**Background**

Machining shops run 16 mm drills and milling cutters in ER32 collet chucks on machines with coolant through the spindle. Ordinary slotted collets let that coolant escape, and tools without channels of their own run dry. We want a high precision sealed collet for a 16 mm shank, with coolant jets aimed at the tool. It will be used in the customer's own chuck and nut.

**Goals**

- Grip any 16 h8 shank and hold 45 Nm with the nut at its lowest torque, at full speed and coolant pressure.
- Runout at the tool of 5 µm or less, three diameters out.
- Coolant leaves only through the tool's channels and the jets, at 50 bar.
- Jets strike the tool at every speed up to 18,000 rpm. Tools stand out 30 mm or more.
- The precision grade shows by colour on an oily collet in a drawer.
- Worn seals can be renewed.

**Constraints**

- ISO 15488, size 32: length 40 mm and no more than 33 mm across. Main taper 8° a side, 32 mm across at 12.7 mm behind the face. Nose cone 30° a side, 26.8 mm across at the face, 5.5 mm long. Behind it, a groove for the nut's lip, 3.6 mm wide and 29.2 mm at the root.
- Nut torque 100 to 136 Nm, giving 12.5 to 17 kN of thrust.
- The pump gives 45 L/min at 50 bar. The tool's own channels need up to 10 of that.
- Water-based coolant or cutting oil, 10 to 50 °C.
- 10,000 a year. Works cost at most 55 USD.
- We have milling, spark erosion, turning, cylindrical grinding and welding in house. Regular suppliers do castings, sheet metal, plastic and rubber moulding, heat treatment, plating, springs and printed parts.

**Design reasoning**

## What the collet has to survive

The standard fixes the outside, so the freedom lies in the slots, the seals, the jets and the colour mark. I design the plugs and ring for 60 bar and 20,000 rpm, to leave room for pump peaks and faster spindles; grip and jets are worked at 50 bar and 18,000 rpm.

- **Closing.** An h8 shank can be 0.027 mm under size, and an H6 bore 0.011 mm over. The bore must close 0.038 mm, evenly along its length.
- **Thrust.** At most 17 kN. The weakest ring of steel that carries all of it is at the groove: π/4 × (29.2² − 16²) less eight slots leaves about 426 mm², so 40 MPa, where steel of 44 HRC yields above 1,000. Strength in compression isn't the problem.
- **Grip.** The worst case is low nut torque with full speed and pressure. It is worked out in the check.

## Slotting a sleeve so that it closes parallel

| Option | Result |
|---|---|
| Four slots, all from the nose | The tail stays a closed ring, so the bore closes at the front only. The shank is free to tilt. Rejected |
| Twelve slots from alternate ends | Closes parallel, but needs six seals and half as many cuts again. Rejected on cost |
| **Eight slots, four from each end, 45° apart** | Closes parallel. Each slot narrows by π × 0.038 / 8 = 0.015 mm |

The slots are 0.8 mm wide, so closing uses hardly any of the gap. The width is there to carry coolant. At the bore, 1.8 mm of steel is left beyond the slots at the nose and 3.2 mm at the tail.

The slots' round ends lean 10°, which thickens both webs outward. At the nose this matters for sealing. A rear slot breaks out of the nose cone about 3 mm behind the face instead of 1.8 mm, so the nut's seat has more unbroken cone in front of it.

## Stopping coolant at four open slots

The rear slots end in solid steel. The front slots run out through the face and need stopping.

| Option | Result |
|---|---|
| Rubber bonded into the slots | Every ground body goes through a rubber mould, and a worn seal can't be renewed. Rejected |
| Sealing disc in front of the collet | Needs a nut made to hold it, and the customer keeps his own. Rejected |
| **A rubber plug across each front slot** | Small, renewable, and shut in by the shank and the nut's seat |

Each plug sits in a radial 2.5 mm hole, 2.5 mm behind the face. That leaves 1.25 mm of steel in front of the hole and puts the plug's outer end wholly under the nut's seat.

A round plug with enough squeeze would have too much rubber. At 2.8 mm across it has 25% more section than the hole, and the excess would come out at the ends and need trimming. An oval of 2.8 × 2.3 mm has only 3% more section. It still squeezes 11% across the slot, where the sealing is done. At 60 bar the shear where the rubber bridges the slot is about 6 × 0.8 / (2 × 2.4) = 1 MPa, which 90 Shore A rubber carries.

## Aiming four jets with the flow there is

Letting four slots run open at the face would give 4 × 0.8 × 5.4 = 17 mm² and pass about 67 L/min at 50 bar. The pump can't feed that. Instead, a 1.5 mm jet is drilled from the face into the end of each rear slot. Four jets have 7.1 mm². At 100 m/s and a discharge coefficient of 0.65 they pass 28 L/min. The slot's opening at the tail is 0.8 × 4.16 = 3.33 mm², nearly twice the jet it feeds. The jets are plain holes with countersunk mouths, because screwed inserts would add cost.

The jets start on a 23.2 mm circle and lean 16° inward. At standstill the stream meets a 16 mm tool 3.6 / tan 16° = 13 mm in front of the face, well behind the edges. Whether enough coolant runs on to them is to be tested.

Rotation carries the stream sideways, so it meets the tool further out. A lean of 8° would strike 26 mm out at standstill, close to the edges of the shortest tools. But at 50 bar it would miss a tool that stands out 30 mm above about 8,000 rpm, and a tool of any length above about 11,000 rpm. About 13.5° would only just hold to 18,000 rpm, and 16° leaves room for pressure lost in the slots: at 18,000 rpm, with 21.9 m/s sideways and 27.6 m/s inward, the stream's centre would pass 11.6 × 21.9 / √(21.9² + 27.6²) = 7.2 mm from the axis, and it stays inside the tool's 8 mm down to a jet speed of 84 m/s.

Each slot carries 7 L/min, which is 35 m/s at the tail and 6 bar of velocity head. Entry and friction take about 1.3 times that, or 8 bar, with water-based coolant. The 42 bar left give 92 m/s, and the stream's centre passes 7.6 mm from the axis. Cold oil loses more, so it is to be tested. These speeds also need the stream to leave narrower than its hole, as a coefficient of 0.65 implies. If it fills the hole, 7 L/min through 1.77 mm² is only 66 m/s, and it misses the tool above about 14,000 rpm. That is to be tested too; if it does fill the hole, the jets must lean about 21°.

## A colour mark that gets out of the nut's way

Both cones are ground working surfaces, and paint on the face would stand in the spray. The groove is the sheltered place, but most nuts need it for their lip. So the mark is a removable closed ring. A split ring would upset the balance and could open at speed.

The ring is moulded with a 28.2 mm bore and stretches at least 3% onto the 29.2 mm root. At 20,000 rpm its hoop stress is ρω²r² = 1.25 MPa. With a warm modulus near 80 MPa that loosens it by 1.6%, and heat adds about 0.6%. That leaves about 0.8%, less the set that TPU takes from fitting and time. Whether it stays tight is to be tested on aged rings; if not, the bore must be moulded smaller. Fitted, it is 32.2 mm across, below the nose's crest.

## Staying inside 33 mm

With sharp edges the nose crest would be 33.15 mm across and the taper's front edge 33.01 mm. A 0.3 mm round brings the crest to 32.7 mm, and a 0.5 mm chamfer brings the taper's edge to 32.9 mm.

## Materials and processes at 10,000 a year

| Piece | Material | Process | What it asks of the shape |
|---|---|---|---|
| Collet body, 1 | Spring steel, 44 to 48 HRC, nickel plated | Turned and drilled soft, hardened, ground, slit, plated with the bore masked | Cones, groove and bore turned in one chucking; stock drill sizes; groove as run-out for the wheel |
| Sealing plug, 4 | FKM rubber, 90 Shore A | Pressed in a multi-cavity mould | Parting line at the slanted end, so no flash on the sealing sides |
| Grade ring, 1 | TPU, 55 Shore D | Injection moulded | Even wall, 0.5° draft, gate on an edge that the groove hides |

The order of work on the body matters most. It is hardened and ground as a solid ring and slit afterwards, so no finger can splay in the furnace or spring away from the wheel. The cones are ground on a mandrel in the ground bore. We have no thin-disc slitting grinder, so the hard slots are cut by spark erosion, at an estimated 28 minutes a body. That is about 4,700 hours a year; whether our machines have them must be worked out before release.

FKM stands both oil and water-based coolant. Nickel keeps rust off the body; the masked bore stays bare.

No parts are bought ready-made. Chuck, nut and tool are the customer's.

## Assembly

1. Wash the body and blow out the slots and jets.
2. Wet each plug and press it in radially through an oval guide sleeve, lead-in first and wide side across the slot. A slanted punch stops 0.3 mm off the cone. Nothing is trimmed.
3. Test runout, leakage and jet flow in a master chuck, whose nut needs the groove. Hold back any collet over 5 µm at 48 mm out.
4. Stretch the wetted ring 16% over the nose cone and roll it into the groove, then oil and pack.

## Check against the brief

| Target | Verdict |
|---|---|
| 45 Nm on a 16 h8 shank | To be tested. The calculation gives 55 Nm on a dry shank; coolant pressing on the tails of collet and shank with 2.3 kN could take off up to 9 Nm, and an oily shank, at friction 0.10, would hold only 37 Nm even without that, so shank and bore must be wiped dry. With friction 0.15, the cones turn 12.5 kN of thrust into 12.5 × (1/tan 16.5° + 1/tan 38.5°) = 58 kN of radial force. Take off 7 kN for coolant in the slots (16 faces × 235 mm² × 5 MPa × sin 22.5°) and 5 kN for rotation at 18,000 rpm. 46 kN × 0.15 × 8 mm is about 55 Nm |
| Runout 5 µm | **Missed.** Our grinding holds 6 µm from each cone to the bore, and opposite errors grow with distance from the nose. With the cones' middles 22 mm apart, they reach 6 × (1 + 2 × 51 / 22) = 34 µm at 48 mm out; only 0.9 µm a cone would surely pass, finer than we can promise. Any collet over 5 µm in the master chuck is held back. Both cones must still be ground truer to the bore; a trial batch must show how true they come and how many collets pass, as slower grinding and scrap add cost |
| Sealed at 50 bar | To be tested at the plugs. **Missed** with a nut whose thread isn't sealed, because the slots are open at the groove. Will the buyer accept only nuts with a sealed thread? If not, the slots need renewable seals inside them, from the nose cone back to the chuck's socket and clear of the nut's lip; these have to be worked out and add cost |
| Jets strike the tool to 18,000 rpm | To be tested, above all with cold oil, and for a stream that fills its hole, which would miss above about 14,000 rpm. The calculation for water-based coolant and a narrower stream has them strike 13 mm out at standstill and 16 mm out at 18,000 rpm, where the stream's centre runs 0.4 mm inside the flank of a 16 mm tool |
| Colour mark | Met in the drawer. A nut with a lip needs the ring off, and it must go back on afterwards |
| Renewable seals | Met in part: a plug pushes out with a punch, but fitting a new one takes the guide sleeve and slanted punch, which aren't in the model yet and must be supplied with the spares |
| ISO 15488 size 32 | Met: 40 mm long, 32.9 mm across |
| 45 L/min pump | Met by calculation: 28 for the jets plus 10 for the tool |
| 10 to 50 °C, oil or water | Met by choice of material, save for the bare bore, which must be oiled in storage; ring tightness at 60 °C is to be tested |
| 55 USD | Not costed, which must be done before release. Eight slots, plain drilled jets and untrimmed plugs serve it; spark-eroded slots, slower grinding, scrap and any seals in the slots work against it |

Weak spots that stay open:

- The slots are open at the groove, so the nut must hold coolant pressure too. This stands only if the buyer agrees.
- The smallest plug in the largest hole barely touches at its ends until coolant loads it. That pair is to be tested for leaks; if it leaks, the plug must be longer.
- The round part of the shank must cover the plugs, with any flat behind them.
- Tightening the nut without a shank would bend the webs for good, so a warning must go with each collet.
- The nose is stiff. Whether it snaps past a nut's lip by hand is to be tested.

Open points, not yet in the model that follows:

- Cone run-out: holds up release.
- Leakage at the groove: holds up release until the buyer agrees to sealed nuts or the slots are sealed.
- Guide sleeve and slanted punch for fitting spare plugs: to be drawn and supplied with the spares.

design.py (build123d, millimetres) builds the pieces and their assembly, and ends with product, the parts list, where each made piece names the folder of its shop programs. Its other words: bodies: what moves as one, the first standing still; joins: how the copies of a body hold; order: each copy with the way it comes from, and how far; stands: false if it is held, hung or bolted down; mounted: what a wall, door or bench holds; part_of: the larger machine; yearly: how many are made in a year; spec: the ratings, loads, sizes and flows of such a product; tolerances: datums, sizes and fits that matter, by piece.

FILE: design.py
"""ER32 sealed precision collet for a 16 mm shank, with four coolant jets."""
from math import radians, tan

from build123d import *


# Collet body: on the Z axis, face at z = 0, tail toward -z
LENGTH = 40
GAUGE_D, GAUGE_AT, TAPER_ANGLE = 32, 12.7, 8  # fits the ER32 chuck's socket, ISO 15488
FACE_D, NOSE_LENGTH, NOSE_ANGLE = 26.8, 5.5, 30  # fits the ER32 nut's seat, ISO 15488
GROOVE_D, GROOVE_WIDTH = 29.2, 3.6  # takes the ring or, with the ring off, the ER32 nut's lip, ISO 15488
GROOVE_END = NOSE_LENGTH + GROOVE_WIDTH
BORE_D = 16  # takes a 16 h8 tool shank
NOSE_ROUND, TAIL_ROUND = 0.3, 0.4
TAPER_CHAMFER, BORE_CHAMFER = 0.5, 0.3

# Front slots part the jaws; a rear slot runs up the middle of each jaw and feeds its jet.
# The slots are open at the groove, so the chuck's nut must hold the coolant's pressure too.
JAWS = 4
JAW_MIDDLE = 180 / JAWS
SLOT_WIDTH = 0.8
SLOT_LEAN = 10  # of the slots' round ends
NOSE_WEB, TAIL_WEB = 1.8, 3.2  # steel left beyond the slots, at the bore

JET_D, JET_MOUTH_D, JET_CIRCLE = 1.5, 2.2, 23.2
JET_LEAN, JET_DEPTH = 16, 3.8  # toward the tool, steep enough by calculation to strike it at 18,000 rpm
COOLANT_BAR = 60

# Sealing plug: one across each front slot, 90 Shore A so that it bridges the slot. It is moulded to size and never trimmed.
# Its oval section has the hole's area within 3%: the hole squeezes it round, by 11%, and it grows only 0.35 longer.
# Shank and nut then press each end in by 0.3, which shuts it in at 4 to 7 MPa. It is drawn as moulded
PLUG_HOLE_D, PLUG_AT = 2.5, 2.5
PLUG_WIDTH, PLUG_THICKNESS = 2.8, 2.3  # across the slot, and along it, where it clears the slot's edges
PLUG_PROUD = 0.1  # at each end, before it grows
LEAD_LENGTH, LEAD_DEPTH = 0.5, 0.2  # the inner end enters the hole freely

# Grade ring: a closed band of polyether TPU, 55 Shore D; it doesn't seal. Stretched 3% onto the groove's floor
# and pinched between its walls, it stays seated when warm and at full speed
RING_D = 31.2  # as moulded; in the groove it is 32.2 across
RING_BORE, RING_WIDTH, RING_DRAFT = 28.2, 3.8, 0.5  # as moulded


def nose_r(depth):
    """Radius of the nose cone at a depth behind the face."""
    return FACE_D / 2 + depth * tan(radians(NOSE_ANGLE))


def taper_r(depth):
    """Radius of the main taper at a depth behind the face."""
    return GAUGE_D / 2 - (depth - GAUGE_AT) * tan(radians(TAPER_ANGLE))


# Places on the +X side. A slot's end lies on the bore: its z runs outward, its x along the slot
FRONT_SLOT_END = Pos(BORE_D / 2, 0, TAIL_WEB + SLOT_WIDTH / 2 - LENGTH) * Rot(Y=90 - SLOT_LEAN) * Rot(Z=180)
REAR_SLOT_END = Pos(BORE_D / 2, 0, -NOSE_WEB - SLOT_WIDTH / 2) * Rot(Y=90 + SLOT_LEAN)
PLUG_SEAT = Pos(BORE_D / 2, 0, -PLUG_AT) * Rot(Y=90)
JET_MOUTH = Pos(JET_CIRCLE / 2, 0, 0) * Rot(Y=-JET_LEAN)

PLUG_LENGTH = nose_r(PLUG_AT) - BORE_D / 2 + 2 * PLUG_PROUD
PLUG_TOP = Plane(Pos(Z=PLUG_LENGTH) * Rot(Y=-NOSE_ANGLE))  # the plug's outer end slants with the nose cone


def slot_from(end):
    """One slot through the wall, from its round end to the open."""
    with BuildPart() as slot:
        with BuildSketch(Plane(end)), Locations((LENGTH / 2, 0)):
            SlotCenterToCenter(LENGTH, SLOT_WIDTH)
        extrude(amount=GAUGE_D / 2, both=True)
        split(bisect_by=Plane.YZ)
    return slot.part


def make_collet_body():
    front_slot, rear_slot = slot_from(FRONT_SLOT_END), slot_from(REAR_SLOT_END)
    nose_edge = (nose_r(NOSE_LENGTH), -NOSE_LENGTH)
    taper_edge = (taper_r(GROOVE_END), -GROOVE_END)
    tail_edge = (taper_r(LENGTH), -LENGTH)
    with BuildPart() as body:
        with BuildSketch(Plane.XZ) as section:
            Polygon((BORE_D / 2, 0), (BORE_D / 2, -LENGTH), tail_edge, taper_edge, (GROOVE_D / 2, -GROOVE_END),
                    (GROOVE_D / 2, -NOSE_LENGTH), nose_edge, (FACE_D / 2, 0), align=None)
            fillet(section.vertices().sort_by_distance(nose_edge)[0], NOSE_ROUND)
            fillet(section.vertices().sort_by_distance(tail_edge)[0], TAIL_ROUND)
            chamfer(section.vertices().sort_by_distance(taper_edge)[0], TAPER_CHAMFER)
            chamfer(section.vertices().group_by(Axis.X)[0], BORE_CHAMFER)
        revolve(axis=Axis.Z)
        with PolarLocations(0, JAWS):
            add(front_slot, mode=Mode.SUBTRACT)
            with Locations(PLUG_SEAT):
                Cylinder(PLUG_HOLE_D / 2, BORE_D, mode=Mode.SUBTRACT)
        with PolarLocations(0, JAWS, JAW_MIDDLE):
            add(rear_slot, mode=Mode.SUBTRACT)
            with Locations(JET_MOUTH):
                CounterSinkHole(JET_D / 2, JET_MOUTH_D / 2, JET_DEPTH, 90)
    return body.part


def make_sealing_plug():
    """Stands on its inner end, with the slot along X."""
    with BuildPart() as plug:
        with BuildSketch():
            Ellipse(PLUG_THICKNESS / 2, PLUG_WIDTH / 2)
        extrude(amount=PLUG_LENGTH + PLUG_THICKNESS)
        inner_end = plug.faces().sort_by(Axis.Z)[0]
        chamfer(inner_end.edges(), LEAD_DEPTH, LEAD_LENGTH, reference=inner_end)
        split(bisect_by=PLUG_TOP, keep=Keep.BOTTOM)
    return plug.part


def make_grade_ring():
    with BuildPart() as ring:
        with BuildSketch(Plane.XZ), Locations(((RING_D + RING_BORE) / 4, RING_WIDTH / 2)):
            Trapezoid((RING_D - RING_BORE) / 2, RING_WIDTH, 90 - RING_DRAFT)
        revolve(axis=Axis.Z)
    return ring.part


AXIS_HEIGHT = taper_r(GROOVE_END + TAPER_CHAMFER)
LYING = Pos(Z=AXIS_HEIGHT) * Rot(Y=90) * Rot(Z=JAW_MIDDLE)
PLUG_PLACES = [LYING * turn * PLUG_SEAT * Pos(Z=-PLUG_PROUD) for turn in PolarLocations(0, JAWS)]

if __name__ == "__main__":
    plug = make_sealing_plug()
    assembly = Compound(children=[
        LYING * make_collet_body(),  # Collet body-1
        *[place * plug for place in PLUG_PLACES],  # Sealing plug
        LYING * Pos(Z=-NOSE_LENGTH - (GROOVE_WIDTH + RING_WIDTH) / 2) * make_grade_ring(),  # Grade ring-1
    ])


def on_finger(d, depth):
    """A point of the body midway between two slots."""
    return list((Rot(Z=JAW_MIDDLE / 2) * Pos(d / 2, 0, -depth)).position)


ON_BORE = on_finger(BORE_D, LENGTH / 2)
NUMBERS = range(1, JAWS + 1)
product = {
    "name": "ER32 sealed collet, 16 mm, with coolant jets",
    "yearly": 10000,
    "part_of": "ER32 collet chuck",
    "stands": False,
    "mounted": ["Collet body-1"],
    "pieces": {
        "Collet body": {"folder": "collet_body", "material": "spring steel", "finish": "nickel"},
        "Sealing plug": {"folder": "sealing_plug", "material": "rubber FKM", "finish": "black rubber"},
        "Grade ring": {"folder": "grade_ring", "material": "TPU", "finish": "#2f62b8 plastic"},
    },
    "bodies": {"collet": ["Collet body-1"]},
    "joins": [*[[f"Sealing plug-{n}", "Collet body-1", "press"] for n in NUMBERS],
              ["Grade ring-1", "Collet body-1", "snap"]],  # stretched 16% over the nose and rolled into the groove
    "order": [  # each plug goes in wet, through a guide sleeve, under a slanted punch that stops 0.3 off the cone
        {"put": ["Collet body-1"]},
        *[{"put": [f"Sealing plug-{n}"], "from": list(Plane(place).z_dir), "travel": 10}
          for n, place in zip(NUMBERS, PLUG_PLACES)],
        {"put": ["Grade ring-1"], "from": [1, 0, 0], "travel": 12},
    ],
    # The bore is datum A: both cones are ground on a mandrel in it. Sizes hold as plated, on a gauge pin of the bore's size
    "tolerances": {"Collet body": {
        "general": "ISO 2768-fH",
        "datums": [ON_BORE, on_finger(JET_CIRCLE, 0)],
        "features": [{"at": ON_BORE, "d": BORE_D, "size": "H6", "ra": 0.4},
                     {"at": on_finger(GROOVE_D, NOSE_LENGTH + 1), "size": "h10", "ra": 1.6},
                     *[{"at": list((turn * PLUG_SEAT * Pos(Z=2)).position), "d": PLUG_HOLE_D, "size": "H11", "position": 0.1}
                       for turn in PolarLocations(0, JAWS)]],
        # Gauged on every collet: the diameter at that point, the angle a side in degrees, and the run-out to the bore.
        "cones": [{"at": on_finger(GAUGE_D, GAUGE_AT), "d": GAUGE_D, "size": [-0.02, 0.02], "angle": TAPER_ANGLE,
                   "angle_within": 0.005, "roundness": 0.003, "runout": 0.006, "ra": 0.2},
                  {"at": on_finger(FACE_D, 0), "d": FACE_D, "size": [-0.05, 0.05], "angle": NOSE_ANGLE,
                   "angle_within": 0.05, "roundness": 0.003, "runout": 0.006, "ra": 0.2}]}},
    "spec": {
        "size": [LENGTH, 32.9, 32.9],
        "grams": 130,
        "mates": [["Collet body-1", "ER32 collet"]],
        "use": "wet",
        "celsius": [5, 60],
        "rpm": 20000,
        "loads": [{"on": "Collet body-1", "newtons": 17000, "way": [-1, 0, 0]},  # the nut's thrust at 136 Nm
                  {"in": "Collet body-1", "bar": COOLANT_BAR}],
        "flows": [{"of": "coolant", "bar": COOLANT_BAR, "bore": SLOT_WIDTH,  # up a rear slot and out of its jet, one of four
                   "in": [1 - LENGTH, 0, AXIS_HEIGHT + BORE_D / 2 + 2], "out": [-0.5, 0, AXIS_HEIGHT + JET_CIRCLE / 2]}],
    },
}
